We keep getting asked for a proper cast iron wood stove for living rooms in older houses, where one stove heats the main room and people want to sit and watch the fire. Plan on 2,000 a year. It should give at least 8 kW at 12 Pa of chimney draught, burn the half-metre logs our dealers' customers already buy, and connect upward to a 150 mm flue pipe to EN 1856-2. That pipe can put 500 N on the stove, and a load of logs another 100 N on the hearth. It will go for type test to EN 16510.

Shut, it has to fit within 750 mm wide, 600 deep and 850 high, and weigh no more than 175 kg. Old floors aren't flat, so let it take up 5 mm at any foot. I want at least 400 x 280 mm of clear view, and the view should stay clean by itself. The door must open at least 150 degrees, stay where it is left, and take a 50 N push at the handle when it is fully open. Latching it should need no more than 60 N from one gloved hand, and setting the air no more than 20 N. Something has to catch the bits that drop out when the door is opened, and nobody should have to shovel ash out through the door. Parts that burn away must be replaceable without taking the stove apart.

We have an iron foundry next door, our own machining, sheet metal, welding, enamelling and paint shops, and outside suppliers for forgings, steel castings, pressings, glass, refractories, seals, springs and fasteners.

## Design

**What the fire needs**

I size the air for 9 kW, to have something over the 8 kW asked. At an assumed 79% efficiency that is 11.4 kW of wood, or 2.8 kg/h at 4.1 kWh/kg. With about 8.5 m³ of air per kg, the stove must draw 24 m³/h. At 12 Pa air moves at √(2 × 12 / 1.2) = 4.5 m/s, so with a discharge factor of 0.62 the path must be worth 24 cm².

One way in is a rotary valve in the door. Half its face is always blind, so it needs 48 cm², a 78 mm disc. The door has only 58 mm of iron below the window, and two ropes run there. I put the valves under the base instead, where there is room for a port of 160 x 28 mm, about 45 cm². A cast manifold behind the front frame takes the air on. About half leaves through four low slots at the fire. The rest rises on both sides and sweeps down the glass from above, which should keep it clean. A second port, 30 x 11 mm, feeds a short tube that blows at the kindling.

Each valve is a 2 mm stainless slide on a milled seat, pressed by two 7 N springs. With two rubbing faces and friction of 0.45, moving it takes 2 × 14 × 0.45 = 13 N, and that friction holds the setting. A cast guard hangs over the low outlets. In one with the manifold it could not be changed with the body closed, so it is a casting of its own, hooked over a rib on the manifold and balanced there by its thick front edge. Its lip is 20 mm above the hearth, so the ash bed must stay below that.

The firebox is 523 mm wide between 25 mm vermiculite boards, which keep the flame hot and spare the iron. A sloping baffle of the same board sends the smoke forward round its front edge. About 55 mm is left there over 523 mm, some 285 cm² against 177 cm² in the pipe. The boards stand loose: lift the baffle, tilt the side liners out, and everything comes through the door.

**A body of loose plates**

A body cast in one piece would have no seams, but its core would be about 640 x 400 x 490 mm, some 190 kg of sand, and one crack would scrap the lot. I split it into two sides, front, back, base and top, all grey iron. At 2,000 a year, green sand moulding with permanent patterns suits them, with drafts of mostly 1.5 degrees and walls around 7 mm. Each side carries two legs, and one casting serves left and right.

Castings scatter, so only the sides carry the top. Front and back stop 2 mm short of base and top and are bedded in fire cement. Their wings lie behind the sides' flanges, with 1.5 mm at each seam. The base is bolted up to lugs on the sides by four M8 bolts. Four M8 tie rods only hold the top down.

The pipe's 500 N goes through the top into the sides. If just 165 mm of the 11 mm plate beside the collar carried it over 600 mm, the stress would be (500 × 600 / 4) / (165 × 11² / 6) = 23 MPa, low for grey iron. The collar is a cast socket, 152 mm at the bottom and 154 at the mouth, so the pipe has 2 to 4 mm of play.

**Shutting the door on a rope**

The door is a 15 mm casting with a 4 mm ceramic pane. Its 9.5 mm rope lies in a 6 mm groove and is squeezed 2 mm by a rib on the frame. A roller catch that shuts on a push would need the hand to supply the whole rope force, which I put at several hundred newtons. A lever multiplies the hand. Its hook catches 5 mm from shut and draws the door in behind a steel keeper. Friction and the grip's own weight keep it down, so there is no spring to go soft in the heat. The price is that the door does not latch when slammed.

Two hinges, 310 mm apart on a plumb axis, let the door stay where it is left. The door weighs about 11 kg, which pulls each hinge sideways with 108 × 290 / 310 = 101 N. Shims under hinges and keeper set the rope's squeeze. Hinge blocks and lever are small and have to take knocks without breaking, so they are investment-cast steel with reamed bores.

The door opens 182.5 degrees, where its face meets a lug on the side, midway between the hinges. A stop for the door's edge could hide behind the door, but only about 9 mm from the axis. A 50 N push at the handle, 569 mm out, would put 50 × 569 / 9 = 3.2 kN on it and 1.6 kN on each 8 mm pin. The lug shows, but it bears at least 34 mm out, which leaves 50 × 569 / 34 = 840 N, or 420 N on each pin. The mould draws outward, so the lug has to be cast right across the flange. Left so, with no shim under the hinges, it would meet the door about 3 mm from the axis and take 50 × 569 / 3 = 9.5 kN. It is therefore milled to just under the flange as far as 34 mm out, in the set-up that drills the flange, and only its outer end stands proud. Even with no shim the door's face then passes 2 mm clear of the milled iron. The door's lower corner, though, reaches √(13.5² + 5²) = 14.4 mm from the axis, and with no shim the flange is 15 mm away. It swings past with only about 0.6 mm, less than a casting can be trusted to hold, so the corner must be cut back before release and the first castings checked there too. The door stops at about 181 degrees with no shim and 184 with 2 mm. The right side, being the same casting, carries its lug at the back.

**Ash**

A slotted grate that is shaken would clear ash with the fire in, but it joins the drawer to the fire, and any leak there feeds the fire from below. Wood burns well on a closed floor, so I use a plain iron plate over the ash opening. With the stove cold it is lifted by an eye, and the ash is brushed into the pan below. The base runs forward into a dished shelf, 70 mm past the door's face, for what falls out.

The pan slides in a sheet steel housing under two rails. An iron front with a 6.4 mm rope closes on a flat land round the mouth, and a spring leaf keeps the drawer from sliding out. Housing, pan, lintel and rails are 1.5 mm steel, laser cut and folded, since 2,000 a year does not call for press tools. The six small glass clips in each stove do add up to 12,000, so they are stamped.

Glass, boards, mats, ropes, tapes, cement, pins and screws are bought. Cast iron, the lighting tube and the folded mild steel get silicone paint rated at 600 °C.

**Putting it together**

With the base upside down, fit the slides and the ash housing. Turn it over on a jig and cement the lighting tube on its port. Screw the manifold to the front frame, bed front and back, add the sides and bolt up. Put in mats, liners, grate, ember guard and baffle, then bed the top and nip up the rods. Fit keeper and hinges, hang the glazed door, pin the lever in, and push in the drawer.

**Against the brief**

Two changes called for are not yet in the model: it has only the spring leaf to hold the drawer, and the door is not cut back at its lower corner and beside the lower hinge.

- Heat and air: the path should be worth about 24 cm², enough for 9 kW. To be tested, as are the clean glass and EN 16510. There is no secondary air apart from the wash down the glass, which makes emissions the main risk.
- Logs: met. The firebox is 523 mm wide. The frame opening is 507 mm at its foot but 489 at the top, so a full log goes in low or one end first.
- Flue: met, 2 to 4 mm of play. The socket is left as cast, so its size needs watching.
- Loads: met, 23 MPa in the top; the grate sees about 11 MPa even if it spans its whole length. Plain grey iron stands some 150 MPa, and half of that would do at the grate's 500 °C.
- Size: met, 671 x 537 x 770 mm.
- Mass: met by estimate, about 157 kg.
- Floor: met. The M8 levelling screws reach 8 mm below the feet with 10 mm of thread left, but the leg must be lifted to turn them.
- View: met, 465 to 483 mm wide and 311 high.
- Door: met on opening, 182.5 degrees, and on staying put once the stove is levelled: at a friction of 0.2 the pins hold the door up to 2 × 101 × 4 × 0.2 / (108 × 290) = 0.005, or 5 mm per metre, out of plumb. The 50 N push is met by calculation: it puts 420 N on each pin, about 10 mm up, and bends it to 420 × 10 / 50 = 84 MPa, where drawn 11SMnPb30 yields at about 400 and a stop at the door's edge would make it 320 MPa. The open door is not to be leant on. Someone will lean on it all the same, and 150 N at the handle makes 252 MPa, still under that yield. Fully open, the door's edge clears the lower hinge block by only 0.6 mm, or 0.35 with 2 mm of shims, which casting scatter can use up, so the edge must be cut back beside the block before release and the first castings must be checked there, or the edge becomes the stop.
- Latch: estimated at 45 to 50 N with a firm new rope. To be tested.
- Air controls: 13 N by calculation, met if the friction is as assumed.
- Falling bits: met by the shelf.
- Ash: met, but only with the stove cold. Seating the drawer may take about 75 N, but the spring leaf holds it with only about 15 N. By these figures the rope will push the drawer back until most of its squeeze is gone, and a leak there feeds the fire past shut slides: a tight drawer is missed. Before release it needs a catch that draws the front in and holds at least 150 N, twice my guess for the rope, one more thing to undo before emptying. To be worked out are the rope's true force, by trial, a place for the catch, since the air slides take up the left and middle above the front, and something stiffer than the 1.5 mm land for it to pull on.
- Renewal: met for the lining, the grate and the ember guard. The guard is lifted 5 mm off its rib, drawn back into the firebox and taken out through the door, at the cost of another pattern. Changing the lever means drilling out its pin.

design.py (build123d, millimetres) builds the pieces and their assembly, and ends with product, the parts list, where each made piece names the folder of its shop programs. Its other words: bodies: what moves as one, the first standing still; joins: how the copies of a body hold; joints: a tree, each at 0 in the pose drawn; after: joints that move first; holds_by: the pair that keeps a setting, or hand, or load; flexible: thin and springy; stops: copies that meet at the end of a range; order: each copy with the way it comes from, and how far; show: about six seconds of the product at work; comes_out: pulls right out; bends: pressed aside as the other moves; in_place: wound, tied or threaded where it sits; carries: the load of its use; yearly: how many are made in a year; spec: the ratings, loads, sizes and flows of such a product; turn: leaves its place by turning. Part 1 of 2:

FILE: design.py
from math import cos, radians, sin, tan

from build123d import *

# The large pieces share one origin, on the floor under the middle of the stove.

DRAFT, WALL, STOCK = 1.5, 7, 2
SEAM_GAP, CEMENT, BED = 1.5, 1, 2  # room for the castings' scatter, filled with fire cement
SLOPE = tan(radians(DRAFT))
SIDES = (-1, 1)
FORE, AFT, ABOVE, BELOW, LEFTWARD, RIGHTWARD = (0, -1, 0), (0, 1, 0), (0, 0, 1), (0, 0, -1), (-1, 0, 0), (1, 0, 0)
PITCH = {4: 0.7, 5: 0.8, 6: 1, 8: 1.25}
CLEAR = {4: 4.5, 5: 5.5, 6: 6.6, 8: 9}
GRIP = {4: 6.5, 5: 8, 6: 10.5, 8: 14}  # how far screws go into blind threads
SINK = {5: 11.2, 6: 13.4}  # heads to ISO 10642

# Body; rows are (height, half width over the bow, half depth)
BASE_Z, TOP_Z, FACE_Y, BOW_R, PRINT = 222, 710, 210, 1750, 10
LEGS = [(-PRINT, 340, 229), (BASE_Z, 335, 224)]
FLARE = [LEGS[1], (237, 329, 213.5), (252, 327, FACE_Y)]
FLANK = [FLARE[2], (680, 318, FACE_Y)]
COVE = [FLANK[1], (688, 319.5, 212), (695, 324, 218)]
FRIEZE = [COVE[2], (TOP_Z + PRINT, 324, 218)]
SIDE_X, LEG_X, FOOT_X = 259, 273, 296
ARCH_Z, ARCH_Y, FOOT_Y = 186, 160, 196
PANEL = [(268, 171), (655, 165)]  # height, half width
RIB_Y, RIB_H, PANEL_SINK, PANEL_SILL = (74, 30), 4.5, 3, 14
LUG_X, LUG_Y, LUG_W, LUG_H = 302, 100, 22, 18  # the base is bolted to two lugs on each side
LEVEL_X, LEVEL_Y, LEVEL_Z, LEVEL_H = 309, 210, 7, 20  # levelling screws
LAP_Y, INNER_Y = 200, 190  # the sides' flanges lap over wings of front and back; their seams cross the cove
LAP_Z, LAP_HEAD_Y = (350, 570), 209.5
BEAD_L = 560  # front and back end short of base and top and are bedded in cement, so that only the sides bear

# Top
BRIM = [(TOP_Z, 329.5, 224.5), (721.5, 330, 225)]
BORDER = [BRIM[1], (726, 300, 198), (728, 268, 170)]
FIELD = [BORDER[2], (732, 263, 166)]
SPIGOT = (TOP_Z, 308.5, 188)  # a rib that sets the top inside the walls
CHANNEL, CHANNEL_W, CHANNEL_H = (317, 206), 6, 3  # keeps the cement that the top is bedded in
CEILING = [(703, 302, 182), (717, 300, 180), (721, 262, 164)]
FLUE_Y, FLUE_D, FLUE_LIP, FLUE_Z = 111, 152, 4, 727  # socket for a 150 flue pipe to EN 1856-2
COLLAR_D, COLLAR_Z = 165, 770
RODS = [(i * 295, j * 135) for i in SIDES for j in SIDES]
ROD_BOSS_Z, ROD_L = 694, 510

# Door; its edges lean in, and insets are measured from them
DOOR_Z0, DOOR_Z1, DOOR_HALF, LEAN = 251, 678, 298, 1.6
DOOR_Y, DOOR_T, BEVEL = 224, 15, 4
WINDOW = (55, 309, 620)  # inset, bottom, top
GLASS_LAP, GLASS_PLAY, GLASS_T, REBATE = 8, 2, 4, 10
ROPE = (35, 274, 655)
ROPE_D, GLASS_ROPE_D, GROOVE, ROPE_SQUEEZE = 9.5, 6.4, 6, 2
SEAM, WING, LAP_INSET = 26, -5, 14  # insets
CLIPS = [(x, z, turn) for x in (-200, 0, 200) for z, turn in ((291, 0), (638, 180))]
CLIP_L, CLIP_W, CLIP_T, CLIP_TAIL = 23, 16, 2, 6.5
PAD_L, PAD_T, PAD_FREE, EDGE_TAPE = 6, 1, 1.5, 3

# Hinges, behind the door's left edge; their axis is plumb, so the door stays where it is left
HINGE_X, HINGE_Y, HINGE_Z, SWING = 290, 225.5, (320, 630), 182.5
KNUCKLE_R, BLOCK_L, LEAF_L, LEAF_T = 7, 28, 21.5, 12
NECK, LEAF_FLAT, EDGE_ROOM = 7.5, 7, 1  # from the pin; the door's edge swings round behind the neck, and the body's leaf stands back from it
STOP_X, STOP_Y, STOP_Z, STOP_H = 332, 212.2, sum(HINGE_Z) / 2, 22  # the open door's face stops on a lug of the side, midway, so that both hinges bear it
STOP_PAD, STOP_RELIEF = 324, 0.5  # inward of its pad the lug is milled to just under the flange, so that the door bears far from the axis with any shim
PIN_D, PIN_L, PIN_OUT, PIN_PLAY = 8, 45, 20, 0.2
SHIM = 1  # under the hinges and the keeper; 0 to 2 are fitted, to set the squeeze of the door rope
LEAF_SCREWS = [(14, 7), (14, 21)]  # from the pin, along the block

# Latch
LEVER_X, LEVER_T, HUB_W, SLOT_W, SLOT_Z, SLOT_R = 279, 10, 12.5, 14, (425, 481), 3
GRIP_LINE = [(-5, 28), (-10, 28), (-10, 15), (-53, -9), (-56, -113), (-48, -113), (-41, -29), (-28, -19), (-6, -19)]  # from the pivot
PIVOT_Y, PIVOT_Z, PIVOT_D, PIVOT_L, PIVOT_X, LIFT = 231, 450, 6, 24, 292, 35
HOOK_T, HOOK_H, HOOK_RAMP = 7, 13, (1.5, 5)  # it catches 5 from shut
STUD_D, STUD_L, STUD_DROP = 7, 6, 14.5  # the lever's rest, on its left flank
KEEPER_W, KEEPER_T, KEEPER_WINDOW, KEEPER_Z, KEEPER_END = 22, 5, (12, 32), (408, 473), 8

# Base and shelf
HEARTH_X, HEARTH_Y, HEARTH_Z = 261, 149, 245
PLATE_Z, SHELF_Z, SEAT_Z, NECK_X = BASE_Z - WALL, 207, 205, 271
SHELF = [(297, 227), (288, 293), 309]  # root, tip, nose
DISH = [(280, 241), (273, 281), 295]
GRATE_W, GRATE_D, GRATE_Y, GRATE_SEAT, GRATE_PLAY = 300, 86, -89, 8, 2
EYE_D, EYE_Y, EYE_H = 10, -120, 20  # takes the hook of a poker

# Air
MAIN, LIGHTING = (-141, 160, 28), (0, 30, 11)  # middle, width and depth of the port
PORT_Y, STROKE, PAD_X = -158, 35, (-249, 43)  # the ports' rear edge
SLIDE_T, SLIDE_Y, STEM_W, TAB_Y, TAB_H = 2, (-208, -151), 40, -270, 16  # open, the tabs stand at the shelf's nose; shut, their edges just show under it
GUIDE_D, GUIDE_L, SPRUNG_L, GUIDE_PLAY, GUIDE_OFF, GUIDE_Y = 8, 2.5, 10, 0.6, 12, (-230, -197)  # shoulder screws to DIN 923
WASHER_T, SPRING_D, SPRING_WIRE, SPRING_COILS, SPRING_FREE = 1.6, 11, 0.9, 2.5, 9.5  # each spring presses with 7 N
DUCT = (32, 282, 630)  # inset, bottom and top of the manifold's opening
DUCT_Y, DUCT_Z, DUCT_WALL, WASH_X, WASH_Z = 150, 700, 6, 232, 657
DUCT_SCREWS = [(i * 200, z) for i in SIDES for z in (260, 667)]
DUCT_HOLE, DUCT_GRIP = 8, 13.5  # wide holes and washers let the hot manifold grow
OUTLETS = [(0, 38)] + [(i * x, 70) for i in SIDES for x in (65, 145)]  # middle and width: the lighting air, and about half of the main air
OUTLET_Z, OUTLET_H = 272, 8
GUARD = (190, 265, 294, 14)  # half width, lip, top, reach; its lip hangs below the outlets, so embers and ash would have to climb to get in
GUARD_RIB, GUARD_TOE = (180, 287), (174, 283)  # the manifold's rib that it hangs on: half width, top; its thick front edge: reach, bottom
TUBE_W, TUBE_D, TUBE_L, TUBE_WALL, TUBE_R, TUBE_MITRE = 40, 15, 53, 1.5, 2, 35  # it stands on the lighting port, and the main air passes in front
SKIN = 5  # the thin walls of guard and drawer front

# Lining; it is renewed through the door: raise the baffle, tilt the side liners out, and baffle and rear liner are free
BOARD, MAT, LINER_X, LINER_Y = 25, (20, 25), HEARTH_X + 0.5, HEARTH_Y + 0.5  # side and rear mats, drawn at their free thickness
BAFFLE_Z, BAFFLE_RISE, BAFFLE_L, LINING_Z, MAT_HALF = 545, 20, 255, 560, (120, 250)
ANGLE_T, ANGLE_X, ANGLE_LEG, ANGLE_GAP = 2, 256, 20, 1.5
ANGLE_TABS = [(0, 160, 55), (-230, 20, 35), (230, 20, 35)]  # middle, width, reach

# Ash drawer
SHEET, BEND_R, CORNER_GAP = 1.5, 1.5, 0.2
BOX_X, BOX_Z, BOX_Y0, BOX_Y1, BOX_FLANGE, BOX_HOLE = 195, 113, -HEARTH_Y, 76, 24, 7
LINTEL_X, LINTEL_D, LAND_X, LAND_Z, MOUTH_Z = BOX_X - SHEET, 16, 222, 103, 169
RAIL_L, RAIL_W, RAIL_H, RAIL_PLAY = 200, 14, 16, 1  # rails over the pan's rim keep it level as it is drawn
REAR_X = LINTEL_X - CORNER_GAP
BOX_SCREWS = [(i * (BOX_X + 14), y) for i in SIDES for y in (-128, 50)] + [(i * 100, BOX_Y1 + 14) for i in SIDES]
PAN_X, PAN_Z0, PAN_Z1, PAN_Y1, PAN_LAP = 192, BOX_Z + SHEET, MOUTH_Z - RAIL_PLAY, 46, 16
FRONT_X, FRONT_Z, FRONT_T = 225, (100, 183), 14
HOOD = (165, 163, 181, 24)  # the grip: half width, lip, top, reach
GASKET, GASKET_GROOVE, GASKET_SQUEEZE = (216.5, 108.5, 174.5), 4, 1  # half width, bottom and top of the rope's middle line
FRONT_Y = GLASS_ROPE_D - GASKET_GROOVE - GASKET_SQUEEZE - BOX_Y0
LAP_X = PAN_X - SHEET - CORNER_GAP
PAN_SCREWS = [(x, 141.5) for x in (-120, 0, 120)]
CATCH_W, CATCH_T, CATCH_R, CATCH_Z, CATCH_DIP, CATCH_LEAD = 45, 0.5, 2, (173.5, 195.5), 8, (22, 25)  # lead: length, angle
CATCH_FREE = 6  # degrees that the free leaf hangs lower; fitted, it presses with 15 N
CATCH_SCREWS = [(i * 12, 187.5) for i in SIDES]


def half_door(z):
    """Half width of the door at that height."""
    return DOOR_HALF - (z - DOOR_Z0) * tan(radians(LEAN))


def bow(z, y=0):
    """Half width of the body's flank."""
    (z0, x0, _), (z1, x1, _) = FLANK
    return x0 + (x1 - x0) * (z - z0) / (z1 - z0) - y * y / (2 * BOW_R)


def flange(x):
    """How far a side's flange lies from the middle: it is plumb, and falls away from the seam by the draft."""
    return FACE_Y - (x - DOOR_HALF + SEAM) * SLOPE


def facing(x, y, z, way):
    """The place of a part whose own z points that way."""
    return Plane((x, y, z), z_dir=way).location


def leaf_screws(seat, way):
    """The heads of a hinge block's screws."""
    return [seat * facing(u, way * LEAF_T, way * w, (0, way, 0)) for u, w in LEAF_SCREWS]


def guides(width):
    """The screws of an air slide, from the middle of its port: one guides its stem, two carry its springs."""
    return [(0, GUIDE_Y[0])] + [(i * (width / 2 + GUIDE_OFF), GUIDE_Y[1]) for i in SIDES]


DOOR_SPLIT = DOOR_Y + DOOR_T - BEVEL
RIB_CREST = DOOR_Y + GROOVE - ROPE_D + ROPE_SQUEEZE
BEND = BEND_R + SHEET
SPRING_L = SPRUNG_L - SLIDE_T - WASHER_T
LAP_SCREWS = [(half_door(z) - LAP_INSET, z) for z in LAP_Z]
GUIDES = [(x + u, y) for x, width, _ in (MAIN, LIGHTING) for u, y in guides(width)[:1]]
SPRUNG = [(x + u, y) for x, width, _ in (MAIN, LIGHTING) for u, y in guides(width)[1:]]
BASE_BOLTS = [(i * LUG_X, j * LUG_Y) for i in SIDES for j in SIDES]
HINGES = [Pos(-HINGE_X, -HINGE_Y, z) for z in HINGE_Z]
# A hinge block: the face that its leaf lies on, and the way its leaf and its knuckle go from there
BODY_BLOCK = (Pos(0, HINGE_Y - flange(HINGE_X) - SHIM) * Rot(0, 0, -DRAFT), -1)
DOOR_BLOCK = (Pos(0, HINGE_Y - DOOR_Y), 1)
BODY_LEAF = [hinge * head for hinge in HINGES for head in leaf_screws(*BODY_BLOCK)]
DOOR_LEAF = [hinge * head for hinge in HINGES for head in leaf_screws(*DOOR_BLOCK)]
KEEPER = Plane((LEVER_X, -flange(LEVER_X), PIVOT_Z), (1, SLOPE, 0), (SLOPE, -1, 0)).offset(SHIM).location
KEEPER_SCREWS = [KEEPER * Pos(0, z - PIVOT_Z, KEEPER_T) for z in KEEPER_Z]
SIDE_THREADS = [Plane(Rot(0, 0, 180) * head * Pos(0, 0, -LEAF_T - SHIM)) for head in BODY_LEAF] + [Plane(head * Pos(0, 0, -KEEPER_T - SHIM)) for head in KEEPER_SCREWS]
BAFFLE = Location((0, LINER_Y, BAFFLE_Z), (-BAFFLE_RISE, 0, 0))
TUBE_Y = PORT_Y - LIGHTING[2] / 2
TUBE_CUT = TUBE_L - TUBE_D / 2 * tan(radians(TUBE_MITRE))  # its length along the axis
UP = (Align.CENTER, Align.CENTER, Align.MIN)
DOWN = (Align.CENTER, Align.CENTER, Align.MAX)


# ---- Sketches and features that several pieces use


def front(y):
    return Plane.XZ.offset(y)


def level(z):
    return Plane.XY.offset(z)


def rounded(points, r):
    with BuildSketch() as shape:
        Polygon(*points, align=None)
        fillet(shape.vertices(), r)
    return shape.sketch


def oblong(x0, x1, y0, y1, r):
    return rounded([(x0, y0), (x1, y0), (x1, y1), (x0, y1)], r)


def outline(inset, z0, z1, r, grow=0):
    """An outline whose sides lean with the door's."""
    corners = ((-1, z0 - grow), (1, z0 - grow), (1, z1 + grow), (-1, z1 + grow))
    return rounded([(i * (half_door(z) - inset + grow), z) for i, z in corners], r)


def ring(line, width, grow=0):
    """A band of that width along an outline."""
    return outline(*line, 12 + width / 2, grow + width / 2) - outline(*line, 12 - width / 2, grow - width / 2)


def plan(z, x, y, r=3, draft=0):
    """A level section with bowed sides; front and back may fall away from the seams by a draft."""
    corner = x - y * y / (2 * BOW_R)
    seam = DOOR_HALF - SEAM
    end = y - (corner - seam) * draft
    back = [(corner, end), (0, y + seam * draft), (-corner, end)] if draft else [(corner, y), (-corner, y)]
    with BuildSketch(level(z)) as section:
        with BuildLine():
            for i in SIDES:
                Polyline([(i * u, i * v) for u, v in back])
                ThreePointArc((i * corner, end), (i * x, 0), (i * corner, -end))
        make_face()
        fillet([v for v in section.vertices() if abs(v.X) > 1], r)
    return section.sketch.face()


def strip(points, t=SHEET, r=BEND_R):
    """The section of a folded sheet, from its middle line."""
    with BuildSketch() as section:
        with BuildLine():
            FilletPolyline(points, radius=r + t / 2)
        trace(line_width=t)
    return section.sketch


def pocket(floor, way, depth, r=2, taper=DRAFT):
    """Cuts a drafted pocket with a rounded floor in the piece being built."""
    with BuildPart() as room:
        extrude(floor, depth, dir=way, taper=-taper)
        fillet(room.edges().group_by(Axis((0, 0, 0), way))[0], r)
    add(room.part, mode=Mode.SUBTRACT)


def hood(y, way, half, z0, z1, reach):
    """A hood on an upright face, still solid, and the room in it, which opens downward."""
    with BuildPart() as shell:
        with BuildSketch(front(y)):
            with Locations((0, (z0 + z1) / 2)):
                Rectangle(2 * half, z1 - z0)
        extrude(amount=reach, dir=way, taper=3)
        fillet(shell.edges().group_by(Axis((0, 0, 0), way))[-1].sort_by(Axis.Z)[-1], 8)
    with BuildPart() as room:
        extrude(front(y) * oblong(SKIN - half, half - SKIN, z0 - 25, z1 - SKIN - 1, 4), reach - SKIN, dir=way, taper=4)
    return shell.part, room.part


def bore(at, along, d, depth, sink=0):
    """Cuts a hole in the piece being built, countersunk 90 degrees if wanted."""
    with Locations(Plane(at, z_dir=along) * Pos(0, 0, -1)):
        Cylinder(d / 2, depth + 1, align=UP, mode=Mode.SUBTRACT)
        if sink:
            Cone(sink / 2 + 1, 1, sink / 2, align=UP, mode=Mode.SUBTRACT)


def blind(d, grip=None):
    """Depth of a blind thread and of the drilled hole under it."""
    return [round((grip or GRIP[d]) + pitches * PITCH[d], 1) for pitches in (1.5, 3.2)]


def tapped(at, along, d, grip=None):
    thread, hole = blind(d, grip)
    bore(at, along, d, thread)
    bore(at, along, d - PITCH[d], hole)


# ---- Side: one flange takes the hinges and the other the keeper, so the same piece fits left and right.
# The back plate's wings and the cement close the spare holes and notch at the rear


def panel(back=0):
    """The sunk panel with its two steps of ribs; set back, it is the wall behind them."""
    (z0, y0), (z1, y1) = PANEL
    with BuildPart() as sunk:
        for z, half in ((z0 - 20, y0), (z1 + 20, y1)):
            x = bow(z, half) - back - PANEL_SINK
            steps = [(x + 30, half + back + 2), (x, half + back + 2)]
            for k, y in enumerate(RIB_Y):
                steps += [(x + k * RIB_H, y + 1 - back), (x + (k + 1) * RIB_H, y - back)]
            with BuildSketch(level(z)):
                Polygon(*[(u, -v) for u, v in steps], *steps[::-1], align=None)
        loft()
        with BuildSketch(Plane.YZ.offset(bow(z0) + 2)):
            Polygon((-y0 - back, z0 - back), (y0 + back, z0 - back), (y1 + back, z1 + back), (-y1 - back, z1 + back), align=None)
        extrude(amount=-45, taper=5, mode=Mode.INTERSECT)
        if not back:  # the sloping sill
            loft([plan(z0 + 1 + k, bow(z0) - k, FACE_Y) for k in (-3, PANEL_SILL)], mode=Mode.SUBTRACT)
    return sunk.part


def side_shadow():
    """The side seen along its draw, with the arch between its legs."""
    (low, _, y), high = LEGS[0], FRIEZE[1][0]
    half = [(ARCH_Y, ARCH_Z), (FOOT_Y, low), (y + 5, low), (y + 5, high)]
    with BuildSketch(Plane.YZ.offset(SIDE_X)) as shadow:
        Polygon(*half, *[(-u, v) for u, v in half[::-1]], align=None)
        fillet([v for v in shadow.vertices() if abs(v.Y - ARCH_Z) < 1], 10)
    return shadow.sketch


def door_stop():
    """A lug, cast right across the hinge flange so that the mould draws; its outer end lies to the open door's face. The fillets at its root are left off."""
    past = radians(SWING - 180)
    with BuildPart() as lug:
        extrude(Plane.YZ.offset(SIDE_X) * oblong(INNER_Y, STOP_Y, STOP_Z - STOP_H / 2, STOP_Z + STOP_H / 2, 5), STOP_X - SIDE_X, taper=DRAFT)
        fillet(lug.edges().group_by(Axis.X)[-1], 2)
        split(bisect_by=Plane((HINGE_X, HINGE_Y, STOP_Z), z_dir=(sin(past), cos(past), 0)).offset(HINGE_Y - DOOR_Y - DOOR_T), keep=Keep.BOTTOM)
    return lug.part


def side_body():
    with BuildPart() as body:
        for rows in (LEGS, FLARE, FLANK, COVE, FRIEZE):
            loft([plan(*row, draft=SLOPE) for row in rows])
        extrude(side_shadow(), 100, taper=DRAFT, mode=Mode.INTERSECT)
        add(panel(), mode=Mode.SUBTRACT)
        add(door_stop())
    return body.part


def side_hollow():
    low, high = LEGS[0][0] - 1, FRIEZE[1][0] + 1
    with BuildPart() as hollow:
        loft([plan(z, bow(z) - WALL, LAP_Y, 4) for z in (BASE_Z, high)])
        loft([plan(z, x - WALL, y - WALL - 1, 4, SLOPE) for z, x, y in ((low, *LEGS[0][1:]), LEGS[1])])
        add(panel(WALL), mode=Mode.SUBTRACT)
        with BuildSketch(level(LEVEL_Z)):  # bosses for the levelling screws
            with Locations([(LEVEL_X + 15, j * (LEVEL_Y + 10)) for j in SIDES]):
                RectangleRounded(48, 38, 9)
        extrude(amount=LEVEL_H, mode=Mode.SUBTRACT)
        with BuildSketch(level(BASE_Z)):  # lugs for the base
            with Locations([(LUG_X + LUG_W / 2, j * LUG_Y) for j in SIDES]):
                RectangleRounded(2 * LUG_W, LUG_W, 8)
        extrude(amount=LUG_H, mode=Mode.SUBTRACT)
        with BuildSketch(Plane.XZ):  # the edges of the flanges
            Polygon((0, low), (FOOT_X, low), (LEG_X, ARCH_Z), (half_door(BASE_Z) - SEAM, BASE_Z), (half_door(high) - SEAM, high), (0, high), align=None)
        extrude(amount=250, both=True)
        with BuildSketch(Plane.YZ.offset(SIDE_X)):  # room for the latch's hook
            add(oblong(-DOOR_Y, -INNER_Y, PIVOT_Z - KEEPER_WINDOW[1], PIVOT_Z + HOOK_H + 3, 1))
        extrude(amount=LEVER_X + SLOT_W / 2 + SEAM_GAP - SIDE_X)
    return hollow.part


def make_side():
    with BuildPart() as part:
        add(side_body())
        add(side_hollow(), mode=Mode.SUBTRACT)
        split(bisect_by=level(0), keep=Keep.TOP)
        split(bisect_by=level(TOP_Z), keep=Keep.BOTTOM)
        with BuildSketch(level(STOP_Z)):  # leaves only the pad of the door's stop proud
            Polygon(*[(x, flange(x) - STOP_RELIEF) for x in (SIDE_X, STOP_PAD)], (STOP_PAD, FACE_Y + 5), (SIDE_X, FACE_Y + 5), align=None)
        extrude(amount=STOP_H / 2 + 1, both=True, mode=Mode.SUBTRACT)
        for mouth in SIDE_THREADS:
            bore(mouth.origin, -mouth.z_dir, 5, FACE_Y - LAP_Y + 1)
        for j in SIDES:
            bore((LEVEL_X, j * LEVEL_Y, LEVEL_Z), ABOVE, 8, LEVEL_H)
            bore((LUG_X, j * LUG_Y, BASE_Z), ABOVE, 8, LUG_H)
            for x, z in LAP_SCREWS:
                bore((x, j * LAP_HEAD_Y, z), (0, -j, 0), CLEAR[6], FACE_Y - LAP_Y, SINK[6])
    return part.part

# ---- Front frame and back plate


def wall_blank():
    """A plate with cove and frieze, and wings that lie behind the sides' flanges."""
    z0, z1 = BASE_Z + BED, TOP_Z - BED
    with BuildPart() as blank:
        extrude(front(LAP_Y) * outline(SEAM + SEAM_GAP, z0, z1, 2), COVE[2][2] - LAP_Y, taper=DRAFT)
        with BuildSketch(Plane.YZ):
            with BuildLine():
                cove = ThreePointArc([(-y, z) for z, _, y in COVE])
                Polyline(cove @ 1, (-DOOR_Y, COVE[2][0]), (-DOOR_Y, 0), (-FACE_Y, 0), cove @ 0)
            make_face()
        extrude(amount=DOOR_HALF, both=True, mode=Mode.SUBTRACT)
        extrude(front(LAP_Y) * outline(WING, z0, z1, 2), INNER_Y - LAP_Y, taper=DRAFT)
    return blank.part


def lap_threads():
    for x, z in LAP_SCREWS:
        for i in SIDES:
            bore((i * x, -LAP_Y, z), AFT, 6, LAP_Y - INNER_Y)


def front_casting():
    with BuildPart() as frame:
        add(wall_blank())
        extrude(front(FACE_Y) * ring(ROPE, 7), RIB_CREST - FACE_Y, taper=4)  # sealing rib
        fillet(frame.edges(Select.LAST).group_by(Axis.Y)[-1], 2)
        for reach in (15, -15):
            extrude(front(LAP_Y) * outline(*WINDOW, 12, 12), reach, taper=-DRAFT, mode=Mode.SUBTRACT)
        air_wash = oblong(-WASH_X, WASH_X, WINDOW[2], WASH_Z, 6)  # lets the air down the pane
        bypass = oblong(-184, 184, 232, 272, 6)  # leads the main air past the lighting tube
        for floor in (air_wash, bypass):
            pocket(front(LAP_Y - 1) * floor, AFT, 12, 3, 5)
    return frame.part


def make_front_frame():
    with BuildPart() as frame:
        add(front_casting())
        lap_threads()
        for x, z in DUCT_SCREWS:
            bore((x, -FACE_Y, z), AFT, DUCT_HOLE, FACE_Y - INNER_Y)
    return frame.part


def back_casting():
    with BuildPart() as back:
        add(wall_blank())
        pocket(front(LAP_Y) * outline(32, 240, 694, 10), AFT, 12, 4, 10)
        pocket(front(LAP_Y + WALL) * outline(60, 275, 650, 10), FORE, 6, 3, 30)
    return back.part


def make_back_plate():
    with BuildPart() as back:
        add(back_casting())
        lap_threads()
    return back.part


def make_cement_bead():
    with BuildPart() as bead:
        Box(BEAD_L, LAP_Y - INNER_Y, BED, align=UP)
    return bead.part

# ---- Top and base


def top_casting():
    brim = BRIM[1][0]
    with BuildPart() as top:
        for rows in (BRIM, BORDER, FIELD):
            loft([plan(*row) for row in rows])
        extrude(plan(*SPIGOT, 10), -6, taper=5)
        fillet(top.edges(Select.LAST).group_by(Axis.Z)[-1], 2)
        inner, outer = [plan(TOP_Z + CHANNEL_H, *[v + i * CHANNEL_W / 2 for v in CHANNEL], 8 + i * CHANNEL_W / 2) for i in SIDES]
        pocket(outer - inner, BELOW, CHANNEL_H + 1, 1.5, 5)
        with BuildPart(mode=Mode.SUBTRACT) as ceiling:
            loft([plan(*row, 8) for row in CEILING], ruled=True)
            fillet(ceiling.edges().filter_by(Plane.XY).group_by(Axis.Z)[1], 3)
        with Locations([(x, y, ROD_BOSS_Z) for x, y in RODS]):
            Cone(8.5, 9.5, brim - ROD_BOSS_Z, align=UP)
        with Locations((0, FLUE_Y, brim)):
            Cone(COLLAR_D / 2, COLLAR_D / 2 - 1.5, COLLAR_Z - brim, align=UP)
            for align, low, high in ((UP, 0, 1), (DOWN, 1, 0)):
                Cone(FLUE_D / 2 - FLUE_LIP + low, FLUE_D / 2 - FLUE_LIP + high, 25, align=align, mode=Mode.SUBTRACT)
        with Locations((0, FLUE_Y, FLUE_Z)):
            Cone(FLUE_D / 2, FLUE_D / 2 + 1, COLLAR_Z - FLUE_Z, align=UP, mode=Mode.SUBTRACT)
    return top.part


def make_top_plate():
    with BuildPart() as top:
        add(top_casting())
        for x, y in RODS:
            tapped((x, y, ROD_BOSS_Z), ABOVE, 8)
    return top.part


def shelf(root, tip, nose):
    with BuildSketch() as shape:
        with BuildLine():
            Polyline((tip[0], -tip[1]), (root[0], -root[1]), (-root[0], -root[1]), (-tip[0], -tip[1]))
            ThreePointArc((-tip[0], -tip[1]), (0, -nose), (tip[0], -tip[1]))
        make_face()
        fillet(shape.vertices().group_by(Axis.Y)[0], 12)
        fillet(shape.vertices().group_by(Axis.Y)[-1], 5)
    return shape.sketch


def grate_line(grow):
    return oblong(-GRATE_W / 2 - grow, GRATE_W / 2 + grow, GRATE_Y - GRATE_D / 2 - grow, GRATE_Y + GRATE_D / 2 + grow, 12 + grow)


def base_casting():
    rough, under = SEAT_Z - STOCK, HEARTH_Z - WALL
    with BuildPart() as base:
        extrude(plan(PLATE_Z, LEGS[1][1] - WALL - 2, LEGS[1][2] - WALL - 4, 6), WALL, taper=DRAFT)
        extrude(level(PLATE_Z) * oblong(-NECK_X, NECK_X, -SHELF[0][1] - 8, LEGS[1][2], 3), WALL, taper=DRAFT)
        for reach in (WALL, SHELF_Z - PLATE_Z):
            extrude(level(PLATE_Z) * shelf(*SHELF), reach, taper=DRAFT)
        pocket(level(PLATE_Z + 0.5) * shelf(*DISH), ABOVE, 10, 4, 20)
        extrude(level(BASE_Z) * oblong(-HEARTH_X, HEARTH_X, -HEARTH_Y, HEARTH_Y, 3), HEARTH_Z - BASE_Z, taper=DRAFT)
        # the underside: hollow, rim and bosses for the ash housing, seat of the air slides
        x, y = HEARTH_X - WALL - 1, HEARTH_Y - WALL - 1
        pocket(level(under) * oblong(-x, x, -y, y, 6), BELOW, 30, 3)
        extrude(level(under) * oblong(-BOX_X - 9, BOX_X + 9, BOX_Y0 + 1, BOX_Y1 + 9, 6), rough - under, taper=DRAFT)
        with Locations([(x, y, rough) for x, y in BOX_SCREWS]):
            Cone(8, 9, under - rough, align=UP)
        pocket(level(under) * oblong(2 - BOX_X, BOX_X - 2, BOX_Y0 + 11, BOX_Y1 - 2, 6), BELOW, 40, 3)
        extrude(level(PLATE_Z) * oblong(*PAD_X, GUIDE_Y[0] - 10, BOX_Y0 + 5, 6), rough - PLATE_Z, taper=3)
        extrude(level(under) * grate_line(10), -WALL, taper=3)
        extrude(level(under - WALL) * grate_line(-GRATE_SEAT), WALL, taper=-3, mode=Mode.SUBTRACT)
        extrude(level(under) * grate_line(GRATE_PLAY), WALL, taper=-DRAFT, mode=Mode.SUBTRACT)
        for x, width, depth in (MAIN, LIGHTING):
            for reach in (15, -15):
                extrude(level(PLATE_Z) * oblong(x - width / 2, x + width / 2, PORT_Y - depth, PORT_Y, 5), reach, taper=-DRAFT, mode=Mode.SUBTRACT)
    return base.part


def make_base():
    with BuildPart() as base:
        add(base_casting())
        split(bisect_by=level(SEAT_Z), keep=Keep.TOP)
        for x, y in RODS + BASE_BOLTS:
            bore((x, y, PLATE_Z), ABOVE, 10, WALL)
        for x, y in GUIDES + SPRUNG + BOX_SCREWS:
            tapped((x, y, SEAT_Z), ABOVE, 6)
    return base.part


def grate_casting():
    """Unslotted, since wood burns on a closed floor; with the stove cold it is lifted and the ash is brushed into the pan."""
    with BuildPart() as grate:
        extrude(grate_line(0), WALL, taper=DRAFT)
        extrude(level(WALL) * oblong(-20, 20, EYE_Y, EYE_Y + WALL, 3), EYE_H, taper=DRAFT)
        fillet(grate.edges(Select.LAST).group_by(Axis.Z)[0], 2)
    return grate.part


def make_grate():
    with BuildPart() as grate:
        add(grate_casting())
        bore((0, EYE_Y, WALL + EYE_H / 2), AFT, EYE_D, WALL)
    return grate.part


# ---- Air


def manifold_casting():
    """A channel round the door opening, closed by the front frame and the base."""
    deep = INNER_Y - DUCT_Y
    with BuildPart() as duct:
        extrude(front(DUCT_Y) * outline(WING, BASE_Z + CEMENT, DUCT_Z, 4), deep, taper=DRAFT)
        channel = outline(WING + DUCT_WALL, BASE_Z - 20, DUCT_Z - DUCT_WALL, 4) - outline(*DUCT, 12, DUCT_WALL)
        pocket(front(DUCT_Y + DUCT_WALL - 1) * channel, FORE, deep, 3)
        for x, z in DUCT_SCREWS:
            extrude(front(DUCT_Y) * oblong(x - 8, x + 8, z - 8, (DUCT[1] if z < DUCT[1] else DUCT_Z) - 2, 4), deep, taper=DRAFT)
        for i in SIDES:  # cheeks that close the sides of the tube's mitre
            x = i * (TUBE_W / 2 + CEMENT)
            extrude(front(DUCT_Y) * oblong(x, x + i * DUCT_WALL, OUTLET_Z - 14, DUCT[1] - 2, 2), DUCT_WALL + TUBE_D + 2, taper=DRAFT)
        extrude(front(DUCT_Y) * outline(*DUCT, 6), deep, taper=-DRAFT, mode=Mode.SUBTRACT)
        with BuildSketch(front(DUCT_Y)):
            for x, width in OUTLETS:
                with Locations((x, OUTLET_Z)):
                    SlotOverall(width, OUTLET_H)
        extrude(amount=DUCT_WALL + 2, taper=-DRAFT, mode=Mode.SUBTRACT)
        x, z = GUARD_RIB
        extrude(front(DUCT_Y) * oblong(-x, x, DUCT[1] - 4, z, 2), DUCT_WALL, taper=DRAFT)
    return duct.part


def make_air_manifold():
    with BuildPart() as duct:
        add(manifold_casting())
        for x, z in DUCT_SCREWS:
            tapped((x, -INNER_Y, z), AFT, 6, DUCT_GRIP)
    return duct.part


def make_ember_guard():
    """Used as cast; it hooks over the manifold's rib, balanced by its thick front edge, and lifts off into the firebox."""
    half, lip, top, reach = GUARD
    rear = reach - DUCT_Y
    with BuildPart() as guard:
        extrude(level(top) * oblong(2 - half, half - 2, -GUARD_TOE[0], rear - 4, 3), GUARD_TOE[1] - top, taper=DRAFT)
        extrude(level(top) * oblong(-half, half, 1 - DUCT_Y, rear, 3), lip - top, taper=DRAFT)
        with BuildPart(mode=Mode.SUBTRACT):  # room for the rib and the air; its ceiling lies on the rib's drafted top
            extrude(level(lip - 5) * oblong(SKIN + 1 - half, half - SKIN - 1, -DUCT_Y - DUCT_WALL - 3, rear - SKIN - 1, 4), top - lip + 5, taper=DRAFT)
            split(bisect_by=Plane((0, -DUCT_Y, GUARD_RIB[1]), z_dir=(0, -SLOPE, 1)), keep=Keep.BOTTOM)
    return guard.part


def make_lighting_tube():
    with BuildPart() as tube:
        with BuildSketch():
            RectangleRounded(TUBE_W, TUBE_D, TUBE_R)
            RectangleRounded(TUBE_W - 2 * TUBE_WALL, TUBE_D - 2 * TUBE_WALL, TUBE_R - TUBE_WALL, mode=Mode.SUBTRACT)
        extrude(amount=TUBE_L + 1)
        split(bisect_by=Plane(Location((0, 0, TUBE_CUT), (-TUBE_MITRE, 0, 0))), keep=Keep.BOTTOM)
    return tube.part


def slide_plan(width, tip):
    """An air slide seen from below; the ends of its slots are its stops."""
    x, (y0, y1) = width / 2 + GUIDE_OFF + 10, SLIDE_Y
    half = [(STEM_W / 2, tip), (STEM_W / 2, y0), (x, y0), (x, y1)]
    with BuildSketch() as shape:
        add(rounded(half + [(-u, v) for u, v in half[::-1]], 2))
        with Locations([(u, y + STROKE / 2) for u, y in guides(width)]):
            SlotOverall(STROKE + GUIDE_D, GUIDE_D + GUIDE_PLAY, rotation=90, mode=Mode.SUBTRACT)
    return shape.sketch


def air_slide(width):
    t = SLIDE_T
    with BuildPart() as slide:
        extrude(slide_plan(width, TAB_Y - 5), -TAB_H)
        extrude(Plane.YZ * strip([(SLIDE_Y[1], -t / 2), (TAB_Y, -t / 2), (TAB_Y, -TAB_H)], t, t), width + 30, both=True, mode=Mode.INTERSECT)
        fillet(slide.edges().group_by(Axis.Z)[0].filter_by(Axis.Y), 2)
    return slide.part


def make_main_air_slide():
    return air_slide(MAIN[1])


def make_lighting_slide():
    return air_slide(LIGHTING[1])


def make_slide_spring():
    return make_round(SPRING_D, SPRING_L, SPRING_D - 2 * SPRING_WIRE)


# ---- Door


def door_casting():
    back = DOOR_T - BEVEL
    slot = oblong(LEVER_X - SLOT_W / 2, LEVER_X + SLOT_W / 2, *SLOT_Z, SLOT_R)
    with BuildPart() as door:
        for reach, taper in ((BEVEL, 35), (-back, DRAFT)):
            extrude(front(DOOR_SPLIT) * outline(0, DOOR_Z0, DOOR_Z1, 6), reach, taper=taper)
            extrude(front(DOOR_SPLIT) * outline(*WINDOW, 8), reach, taper=-taper, mode=Mode.SUBTRACT)
            extrude(front(DOOR_SPLIT) * slot, reach, taper=-DRAFT, mode=Mode.SUBTRACT)
        # the back: rebate for the pane, groove for the rope, pockets for the knuckles
        pocket(front(DOOR_Y + REBATE) * outline(*WINDOW, 5, GLASS_LAP + GLASS_PLAY), AFT, back)
        pocket(front(DOOR_Y + GROOVE) * ring(ROPE, ROPE_D + 0.5), AFT, back)
        for hinge in HINGES:
            pocket(hinge * (front(KNUCKLE_R + 1.5) * oblong(-15, KNUCKLE_R + 2, -BLOCK_L - PIN_OUT - 4, BLOCK_L + 2, 3)), AFT, back)
    return door.part


def make_door():
    with BuildPart() as door:
        add(door_casting())
        bore((PIVOT_X + 1, -PIVOT_Y, PIVOT_Z), LEFTWARD, PIVOT_D, PIVOT_L + 2)
        for head in DOOR_LEAF:
            tapped((head.position.X, -DOOR_Y, head.position.Z), FORE, 5)
        for x, z, _ in CLIPS:
            tapped((x, -DOOR_Y, z), FORE, 4)
    return door.part


def lever_casting():
    """Cranked grip with a ramped hook; its stud rests on the door when the grip is down, and the hook's heel meets the slot's end when it is up."""
    face = PIVOT_Y - flange(LEVER_X + LEVER_T / 2) - SHIM
    heel = Vector(PIVOT_Y - DOOR_Y, SLOT_Z[0] - (DOOR_T - BEVEL) * SLOPE - PIVOT_Z).rotate(Axis.Z, LIFT).Y
    hook = [(2, heel), (face + 1, heel), (face + HOOK_T, -5), (face + HOOK_T, HOOK_H - HOOK_RAMP[1]), (face + HOOK_T - 2, HOOK_H),
            (face + HOOK_RAMP[0], HOOK_H), (face, HOOK_H - HOOK_RAMP[1]), (face, -1), (face - KEEPER_T - 4, -1), (7, 7)]
    with BuildPart() as lever:
        with BuildSketch(Plane.YZ) as profile:
            Polygon(*GRIP_LINE, *hook, align=None)
            for (u, v), r in zip(GRIP_LINE, (2, 2, 6, 4, 3, 3, 14, 14, 6)):
                fillet(profile.vertices().sort_by_distance((u, v, 0))[0], r)
        extrude(amount=LEVER_T / 2, both=True)
        chamfer(lever.edges().filter_by(Plane.YZ), 0.8)
        Cylinder(PIVOT_D, HUB_W, rotation=(0, 90, 0))
        with Locations(facing(0, PIVOT_Y - DOOR_Y - DOOR_T - STUD_D / 2, -STUD_DROP, LEFTWARD)):
            Cylinder(STUD_D / 2, LEVER_T / 2 + STUD_L, align=UP)
    return lever.part


def make_lever():
    with BuildPart() as lever:
        add(lever_casting())
        bore((-HUB_W / 2, 0, 0), RIGHTWARD, PIVOT_D + PIN_PLAY, HUB_W)
    return lever.part


def keeper_plan():
    with BuildSketch() as shape:
        add(oblong(-KEEPER_W / 2, KEEPER_W / 2, KEEPER_Z[0] - KEEPER_END - PIVOT_Z, KEEPER_Z[1] + KEEPER_END - PIVOT_Z, 3))
        add(oblong(-KEEPER_WINDOW[0] / 2, KEEPER_WINDOW[0] / 2, -KEEPER_WINDOW[1], 0, 1), mode=Mode.SUBTRACT)
        with Locations([(0, z - PIVOT_Z) for z in KEEPER_Z]):
            Circle(CLEAR[5] / 2, mode=Mode.SUBTRACT)
    return shape.sketch


def make_keeper():
    with BuildPart() as keeper:
        extrude(keeper_plan(), KEEPER_T)
    return keeper.part


def block_casting(seat, way):
    flat = LEAF_FLAT + (EDGE_ROOM if way < 0 else 0)
    with BuildPart() as block:
        with BuildSketch():
            Circle(KNUCKLE_R)
            add(seat * oblong(0.5, flat + 3, min(0, way * LEAF_T), NECK - seat.position.Y, 1))
            add(seat * oblong(flat, LEAF_L, 0, way * LEAF_T, 1))
        extrude(amount=way * BLOCK_L)
    return block.part


def hinge_block(seat, way, d):
    with BuildPart() as block:
        add(block_casting(seat, way))
        bore((0, 0, 0), (0, 0, way), d, BLOCK_L)
        for head in map(Plane, leaf_screws(seat, way)):
            bore(head.origin, -head.z_dir, CLEAR[5], LEAF_T, SINK[5])
    return block.part


def make_body_hinge_block():
    return hinge_block(*BODY_BLOCK, PIN_D)


def make_door_hinge_block():
    return hinge_block(*DOOR_BLOCK, PIN_D + PIN_PLAY)


def shim_plan():
    with BuildSketch() as shape:
        add(oblong(LEAF_FLAT, LEAF_L, 0, BLOCK_L, 1))
        with Locations(LEAF_SCREWS):
            Circle(CLEAR[5] / 2, mode=Mode.SUBTRACT)
    return shape.sketch


def make_hinge_shim():
    with BuildPart() as shim:
        extrude(shim_plan(), SHIM)
    return shim.part


def clip_plan():
    with BuildSketch() as shape:
        add(oblong(-CLIP_W / 2, CLIP_W / 2, -CLIP_TAIL, CLIP_L - CLIP_TAIL, 2))
        Circle(CLEAR[4] / 2, mode=Mode.SUBTRACT)
    return shape.sketch


def make_glass_clip():
    with BuildPart() as clip:
        extrude(clip_plan(), -CLIP_T)
    return clip.part


def make_clip_pad():
    with BuildPart() as pad:  # drawn at its free thickness
        with Locations((0, CLIP_L - CLIP_TAIL - PAD_L / 2)):
            Box(CLIP_W, PAD_L, PAD_FREE, align=UP)
    return pad.part


def make_pane():
    with BuildPart() as pane:
        extrude(front(DOOR_Y + PAD_T) * outline(*WINDOW, 4, GLASS_LAP), GLASS_T)
    return pane.part


def make_edge_tape():
    with BuildPart() as tape:  # centres the pane and gives as the iron moves; drawn at its free thickness
        with BuildSketch(front(DOOR_Y + PAD_T)):
            add(outline(*WINDOW, 4 + GLASS_PLAY, GLASS_LAP + EDGE_TAPE))
            add(outline(*WINDOW, 4, GLASS_LAP), mode=Mode.SUBTRACT)
        extrude(amount=GLASS_T)
    return tape.part


def make_rope(y, band, d):
    with BuildPart() as rope:  # drawn at its free size
        extrude(front(y) * band, -d)
        fillet(rope.edges().filter_by(Plane.XZ), d / 4)
    return rope.part


# ---- Lining


def make_side_liner():
    y0, y1, rise = -LINER_Y, LINER_Y, tan(radians(BAFFLE_RISE))
    with BuildPart() as liner:
        with BuildSketch(Plane.YZ):
            Polygon((y0, BASE_Z), (y1, BASE_Z), *[(y, BAFFLE_Z + (LINER_Y - y) * rise) for y in (y1, y0)], align=None)
        extrude(amount=BOARD / 2, both=True)
    return liner.part


def make_board(width, thickness, height):
    with BuildPart() as board:
        Box(width, thickness, height, align=(Align.CENTER, Align.MIN, Align.MIN))
    return board.part


def make_baffle():
    with BuildPart() as baffle:
        with BuildSketch(Plane.YZ):
            Polygon((-BAFFLE_L, 0), (0, 0), (-BOARD * tan(radians(BAFFLE_RISE)), BOARD), (-BAFFLE_L, BOARD), align=None)
        extrude(amount=LINER_X + BOARD, both=True)
    return baffle.part


def angle_line():
    low, high, web = -ANGLE_GAP - ANGLE_T / 2, BOARD + ANGLE_T / 2, -1.5 * ANGLE_T
    return [(ANGLE_LEG, low), (web, low), (web, high), (ANGLE_LEG, high)]


def make_baffle_angle():
    with BuildPart() as angle:
        extrude(Plane.YZ * strip(angle_line(), ANGLE_T, ANGLE_T), ANGLE_X, both=True)
        for x, width, reach in ANGLE_TABS:
            extrude(level(BOARD) * oblong(x - width / 2, x + width / 2, ANGLE_LEG - 5, reach, 3), ANGLE_T)
    return angle.part

# ---- Ash drawer


def slab(x0, x1, y0, y1, z0, z1):
    with Locations(((x0 + x1) / 2, (y0 + y1) / 2, (z0 + z1) / 2)):
        Box(abs(x1 - x0), abs(y1 - y0), z1 - z0)


def box_line(reach):
    """Floor, wall and flange of the housing, from its middle outward."""
    wall, low, high = reach - SHEET / 2, BOX_Z + SHEET / 2, SEAT_Z - SHEET / 2
    return [(0, low), (wall, low), (wall, high), (reach + BOX_FLANGE, high)]


def make_ash_housing():
    z0, z1, hat = BOX_Z + BEND + SHEET, SEAT_Z - BEND - SHEET, box_line(BOX_X)[1:]
    with BuildPart() as box:  # the welds that shut its rear corners and their reliefs are left off
        extrude(front(-BOX_Y0 - SHEET) * strip([(-u, v) for u, v in hat[::-1]] + hat), BOX_Y1 - BOX_Y0 - SHEET - BEND, dir=AFT)
        extrude(Plane.YZ * strip(box_line(BOX_Y1)), BOX_X - BEND, both=True)
        slab(-REAR_X, REAR_X, BOX_Y1 - SHEET, BOX_Y1, z0, z1)
        for i in SIDES:
            slab(i * (BOX_X - SHEET), i * BOX_X, 0, BOX_Y1, z0, z1)
        for x, y in BOX_SCREWS:
            bore((x, y, SEAT_Z), BELOW, BOX_HOLE, SHEET)
        for x, z in CATCH_SCREWS:
            bore((x, BOX_Y1, z), FORE, CLEAR[4], SHEET)
    return box.part


def lintel_line():
    return [(SHEET / 2, MOUTH_Z - SEAT_Z), (SHEET / 2, -SHEET / 2), (LINTEL_D, -SHEET / 2)]


def lintel_land():
    """The lintel runs on round the mouth, as a flat land for the drawer's rope."""
    mouth = oblong(-LINTEL_X, LINTEL_X, PAN_Z0 - 0.5 - SEAT_Z, MOUTH_Z - SEAT_Z, 1)
    return oblong(-LAND_X, LAND_X, LAND_Z - SEAT_Z, -BEND - SHEET, 3) - mouth


def make_housing_lintel():
    with BuildPart() as lintel:
        extrude(Plane.YZ * strip(lintel_line()), LINTEL_X, both=True)
        extrude(Plane.XZ * lintel_land(), SHEET, dir=AFT)
    return lintel.part


def rail_line():
    return [(-RAIL_W, SHEET / 2), (-SHEET / 2, SHEET / 2), (-SHEET / 2, RAIL_H)]


def make_pan_rail():
    with BuildPart() as rail:
        extrude(Plane.XZ * strip(rail_line()), RAIL_L / 2, both=True)
    return rail.part

def make_ash_pan():
    h = SHEET / 2
    x, low, z0, lap = PAN_X - h, PAN_Z0 + h, PAN_Z0 + BEND + SHEET, LAP_X - h
    with BuildPart() as pan:  # the spot welds of its four laps and the welds that shut their reliefs are left off
        extrude(front(-BOX_Y0 - BEND) * strip([(-x, PAN_Z1), (-x, low), (x, low), (x, PAN_Z1)]), PAN_Y1 - BOX_Y0 - 2 * BEND, dir=AFT)
        extrude(Plane.YZ * strip([(BOX_Y0 + h, PAN_Z1), (BOX_Y0 + h, low), (PAN_Y1 - h, low), (PAN_Y1 - h, PAN_Z1)]), LAP_X - BEND - SHEET, both=True)
        for i, y in zip(SIDES, (PAN_Y1, BOX_Y0)):
            slab(i * (PAN_X - SHEET), i * PAN_X, BOX_Y0, PAN_Y1, z0, PAN_Z1)
            end = strip([(-lap, y + i * PAN_LAP), (-lap, y + i * h), (lap, y + i * h), (lap, y + i * PAN_LAP)])
            extrude(level(z0) * end, PAN_Z1 - z0, dir=ABOVE)
        for u, z in PAN_SCREWS:
            bore((u, BOX_Y0, z), AFT, CLEAR[4], SHEET)
    return pan.part


def gasket_line(grow):
    x, z0, z1 = GASKET
    return oblong(-x - grow, x + grow, z0 - grow, z1 + grow, 10 + grow)


def gasket_ring(width):
    return gasket_line(width / 2) - gasket_line(-width / 2)


def pan_front_casting():
    back, groove = FRONT_T - SKIN, GLASS_ROPE_D + 0.5
    with BuildPart() as plate:
        for reach, taper in ((SKIN, 15), (-back, 2)):
            extrude(front(FRONT_Y + back) * oblong(-FRONT_X, FRONT_X, *FRONT_Z, 5), reach, taper=taper)
        # the back: groove for the rope, hollow, bosses for the pan
        pocket(front(FRONT_Y + GASKET_GROOVE) * gasket_ring(groove), AFT, back)
        pocket(front(FRONT_Y + back - 0.5) * gasket_line(-groove / 2 - SKIN - 0.5), AFT, back, 1, 3)
        with Locations([front(-BOX_Y0) * Pos(x, z) for x, z in PAN_SCREWS]):
            Cone(7, 8, FRONT_Y + back + BOX_Y0, align=UP)
        grip, room = hood(FRONT_Y + FRONT_T, FORE, *HOOD)  # behind the shelf
        add(grip - room)
    return plate.part


def make_ash_pan_front():
    with BuildPart() as plate:
        add(pan_front_casting())
        for x, z in PAN_SCREWS:
            tapped((x, BOX_Y0, z), FORE, 4)
    return plate.part


def catch_line():
    """Foot, arm and nose of the leaf; the nose's back bears on the pan's rim and keeps it from sliding out, but is too weak to keep the rope squeezed."""
    foot, arm = BOX_Y1 - SHEET - CATCH_T / 2, CATCH_Z[0]
    knee = PAN_Y1 - SHEET + arm - PAN_Z1
    y, z, (lead, angle) = knee - CATCH_DIP, arm - CATCH_DIP, CATCH_LEAD
    return [(foot, CATCH_Z[1]), (foot, arm), (knee, arm), (y, z), (y - lead, z + lead * tan(radians(angle)))]


def make_pan_catch():
    with BuildPart() as catch:
        extrude(Plane.YZ * strip(catch_line(), CATCH_T, CATCH_R), CATCH_W / 2, both=True)
        for x, z in CATCH_SCREWS:
            bore((x, BOX_Y1 - SHEET, z), FORE, CLEAR[4], CATCH_T)
    return catch.part


# ---- Standard parts


def make_screw(d, length, head_d, head_h, socket):
    """Button head; with no head height, countersunk."""
    with BuildPart() as screw:
        Cylinder(d / 2, length, align=DOWN)
        if head_h:
            Cone(head_d / 2, head_d / 3, head_h, align=UP)
        else:
            Cone(d / 2, head_d / 2, (head_d - d) / 2, align=DOWN)
        with BuildSketch(level(head_h)):
            RegularPolygon(socket / 2, 6, major_radius=False)
        extrude(amount=-d / 3, mode=Mode.SUBTRACT)
    return screw.part


def make_hexagon(d, flats, height, length=0):
    """A nut; with a length, a bolt."""
    with BuildPart() as part:
        with BuildSketch():
            RegularPolygon(flats / 2, 6, major_radius=False)
        extrude(amount=height)
        if length:
            Cylinder(d / 2, length, align=DOWN)
        else:
            Hole(d / 2)
    return part.part


def make_round(d, length, hole=0, align=UP):
    with BuildPart() as part:
        Cylinder(d / 2, length, align=align)
        if hole:
            Hole(hole / 2)
    return part.part


def make_shoulder_screw(shoulder):
    with BuildPart() as screw:
        Cylinder(6.5, 3.1, align=UP)
        Cylinder(GUIDE_D / 2, shoulder, align=DOWN)
        Cylinder(3, shoulder + 9, align=DOWN)
        with Locations((0, 0, 3.1)):
            Box(13, 1.6, 1.5, align=DOWN, mode=Mode.SUBTRACT)
    return screw.part


ON_DOOR = [front(DOOR_Y).location * Pos(x, z) * Rot(0, 0, turn) for x, z, turn in CLIPS]

if __name__ == "__main__":
    side, side_liner, side_mat = make_side(), make_side_liner(), make_board(2 * MAT_HALF[0], MAT[0], LINING_Z - BASE_Z - LUG_H)
    body_block, door_block, clip, pad = make_body_hinge_block(), make_door_hinge_block(), make_glass_clip(), make_clip_pad()
    lap_screw, duct_screw, hinge_screw = make_screw(6, 20, SINK[6], 0, 4), make_screw(6, 35, 10.5, 3.3, 4), make_screw(5, 20, SINK[5], 0, 3)
    box_screw, keeper_screw, small_screw = make_screw(6, 12, 10.5, 3.3, 4), make_screw(5, 12, 9.5, 2.75, 3), make_screw(4, 8, 7.6, 2.2, 2.5)
    rod, washer, spring, pin = make_round(8, ROD_L, align=DOWN), make_round(16, WASHER_T, 8.4), make_slide_spring(), make_round(PIN_D, PIN_L)
    nut, small_nut, foot = make_hexagon(8, 13, 6.8), make_hexagon(4, 7, 3.2), make_hexagon(8, 13, 5.3, 20)
    guide, spring_screw = make_shoulder_screw(GUIDE_L), make_shoulder_screw(SPRUNG_L)
    shim, keeper_washer, duct_washer = make_hinge_shim(), make_round(10, SHIM, 5.3), make_round(12, WASHER_T, 6.4)
    bolt, bead, rail = make_hexagon(8, 13, 5.3, 25), make_cement_bead(), make_pan_rail()
    assembly = Compound(children=[
        Location() * make_base(),  # Base-1
        Rot(0, 0, 180) * side,  # Side-1
        Location() * side,  # Side-2
        Location() * make_front_frame(),  # Front frame-1
        Rot(0, 0, 180) * make_back_plate(),  # Back plate-1
        Location() * make_top_plate(),  # Top plate-1
        *[facing(i * x, j * LAP_HEAD_Y, z, (0, j, 0)) * lap_screw for j in SIDES for i in SIDES for x, z in LAP_SCREWS],  # Body screw
        *[facing(x, y, PLATE_Z, BELOW) * washer for x, y in BASE_BOLTS],  # Base washer
        *[facing(x, y, PLATE_Z - WASHER_T, BELOW) * bolt for x, y in BASE_BOLTS],  # Base bolt
        *[Pos(0, j * (LAP_Y + INNER_Y) / 2, z) * bead for z in (BASE_Z, TOP_Z - BED) for j in SIDES],  # Cement bead
        *[Pos(x, y, ROD_BOSS_Z + GRIP[8]) * rod for x, y in RODS],  # Tie rod
        *[facing(x, y, PLATE_Z, BELOW) * washer for x, y in RODS],  # Rod washer
        *[facing(x, y, PLATE_Z - WASHER_T, BELOW) * nut for x, y in RODS],  # Rod nut
        *[facing(i * LEVEL_X, j * LEVEL_Y, LEVEL_Z, BELOW) * foot for i in SIDES for j in SIDES],  # Levelling screw
        Location() * make_air_manifold(),  # Air manifold-1
        Location() * make_ember_guard(),  # Ember guard-1
        *[facing(x, -FACE_Y, z, FORE) * duct_washer for x, z in DUCT_SCREWS],  # Manifold washer
        *[facing(x, -FACE_Y - WASHER_T, z, FORE) * duct_screw for x, z in DUCT_SCREWS],  # Manifold screw
        Pos(LIGHTING[0], TUBE_Y, BASE_Z) * make_lighting_tube(),  # Lighting tube-1
        Pos(MAIN[0], 0, SEAT_Z) * make_main_air_slide(),  # Main air slide-1
        Pos(LIGHTING[0], 0, SEAT_Z) * make_lighting_slide(),  # Lighting slide-1
        *[facing(x, y, SEAT_Z - SLIDE_T, BELOW) * washer for x, y in SPRUNG],  # Slide washer
        *[Pos(x, y, SEAT_Z - SPRUNG_L) * spring for x, y in SPRUNG],  # Slide spring
        *[facing(x, y, SEAT_Z - SPRUNG_L, BELOW) * spring_screw for x, y in SPRUNG],  # Spring screw
        *[facing(x, y, SEAT_Z - GUIDE_L, BELOW) * guide for x, y in GUIDES],  # Guide screw
        Pos(0, 0, HEARTH_Z - WALL) * make_grate(),  # Grate-1
        *[Pos(i * (LINER_X + BOARD / 2), 0, 0) * side_liner for i in SIDES],  # Side liner
        Pos(0, LINER_Y, BASE_Z) * make_board(2 * (LINER_X + BOARD), BOARD, LINING_Z - BASE_Z),  # Rear liner-1
        *[Location((i * (LINER_X + BOARD), 0, BASE_Z + LUG_H), (0, 0, -i * 90)) * side_mat for i in SIDES],  # Side mat
        Pos(0, LINER_Y + BOARD, BASE_Z) * make_board(2 * MAT_HALF[1], MAT[1], LINING_Z - BASE_Z),  # Rear mat-1
        BAFFLE * make_baffle(),  # Baffle-1
        BAFFLE * Pos(0, -BAFFLE_L, 0) * make_baffle_angle(),  # Baffle angle-1
        Location() * make_door(),  # Door-1
        Location() * make_rope(DOOR_Y + GROOVE, ring(ROPE, ROPE_D), ROPE_D),  # Door rope-1
        Location() * make_rope(DOOR_Y + REBATE, ring(WINDOW, GLASS_ROPE_D, GLASS_LAP / 2 + 0.5), GLASS_ROPE_D),  # Glass rope-1
        Location() * make_pane(),  # Pane-1
        Location() * make_edge_tape(),  # Edge tape-1
        *[place * pad for place in ON_DOOR],  # Clip pad
        *[place * clip for place in ON_DOOR],  # Glass clip
        *[facing(x, CLIP_T - DOOR_Y, z, AFT) * small_screw for x, z, _ in CLIPS],  # Clip screw
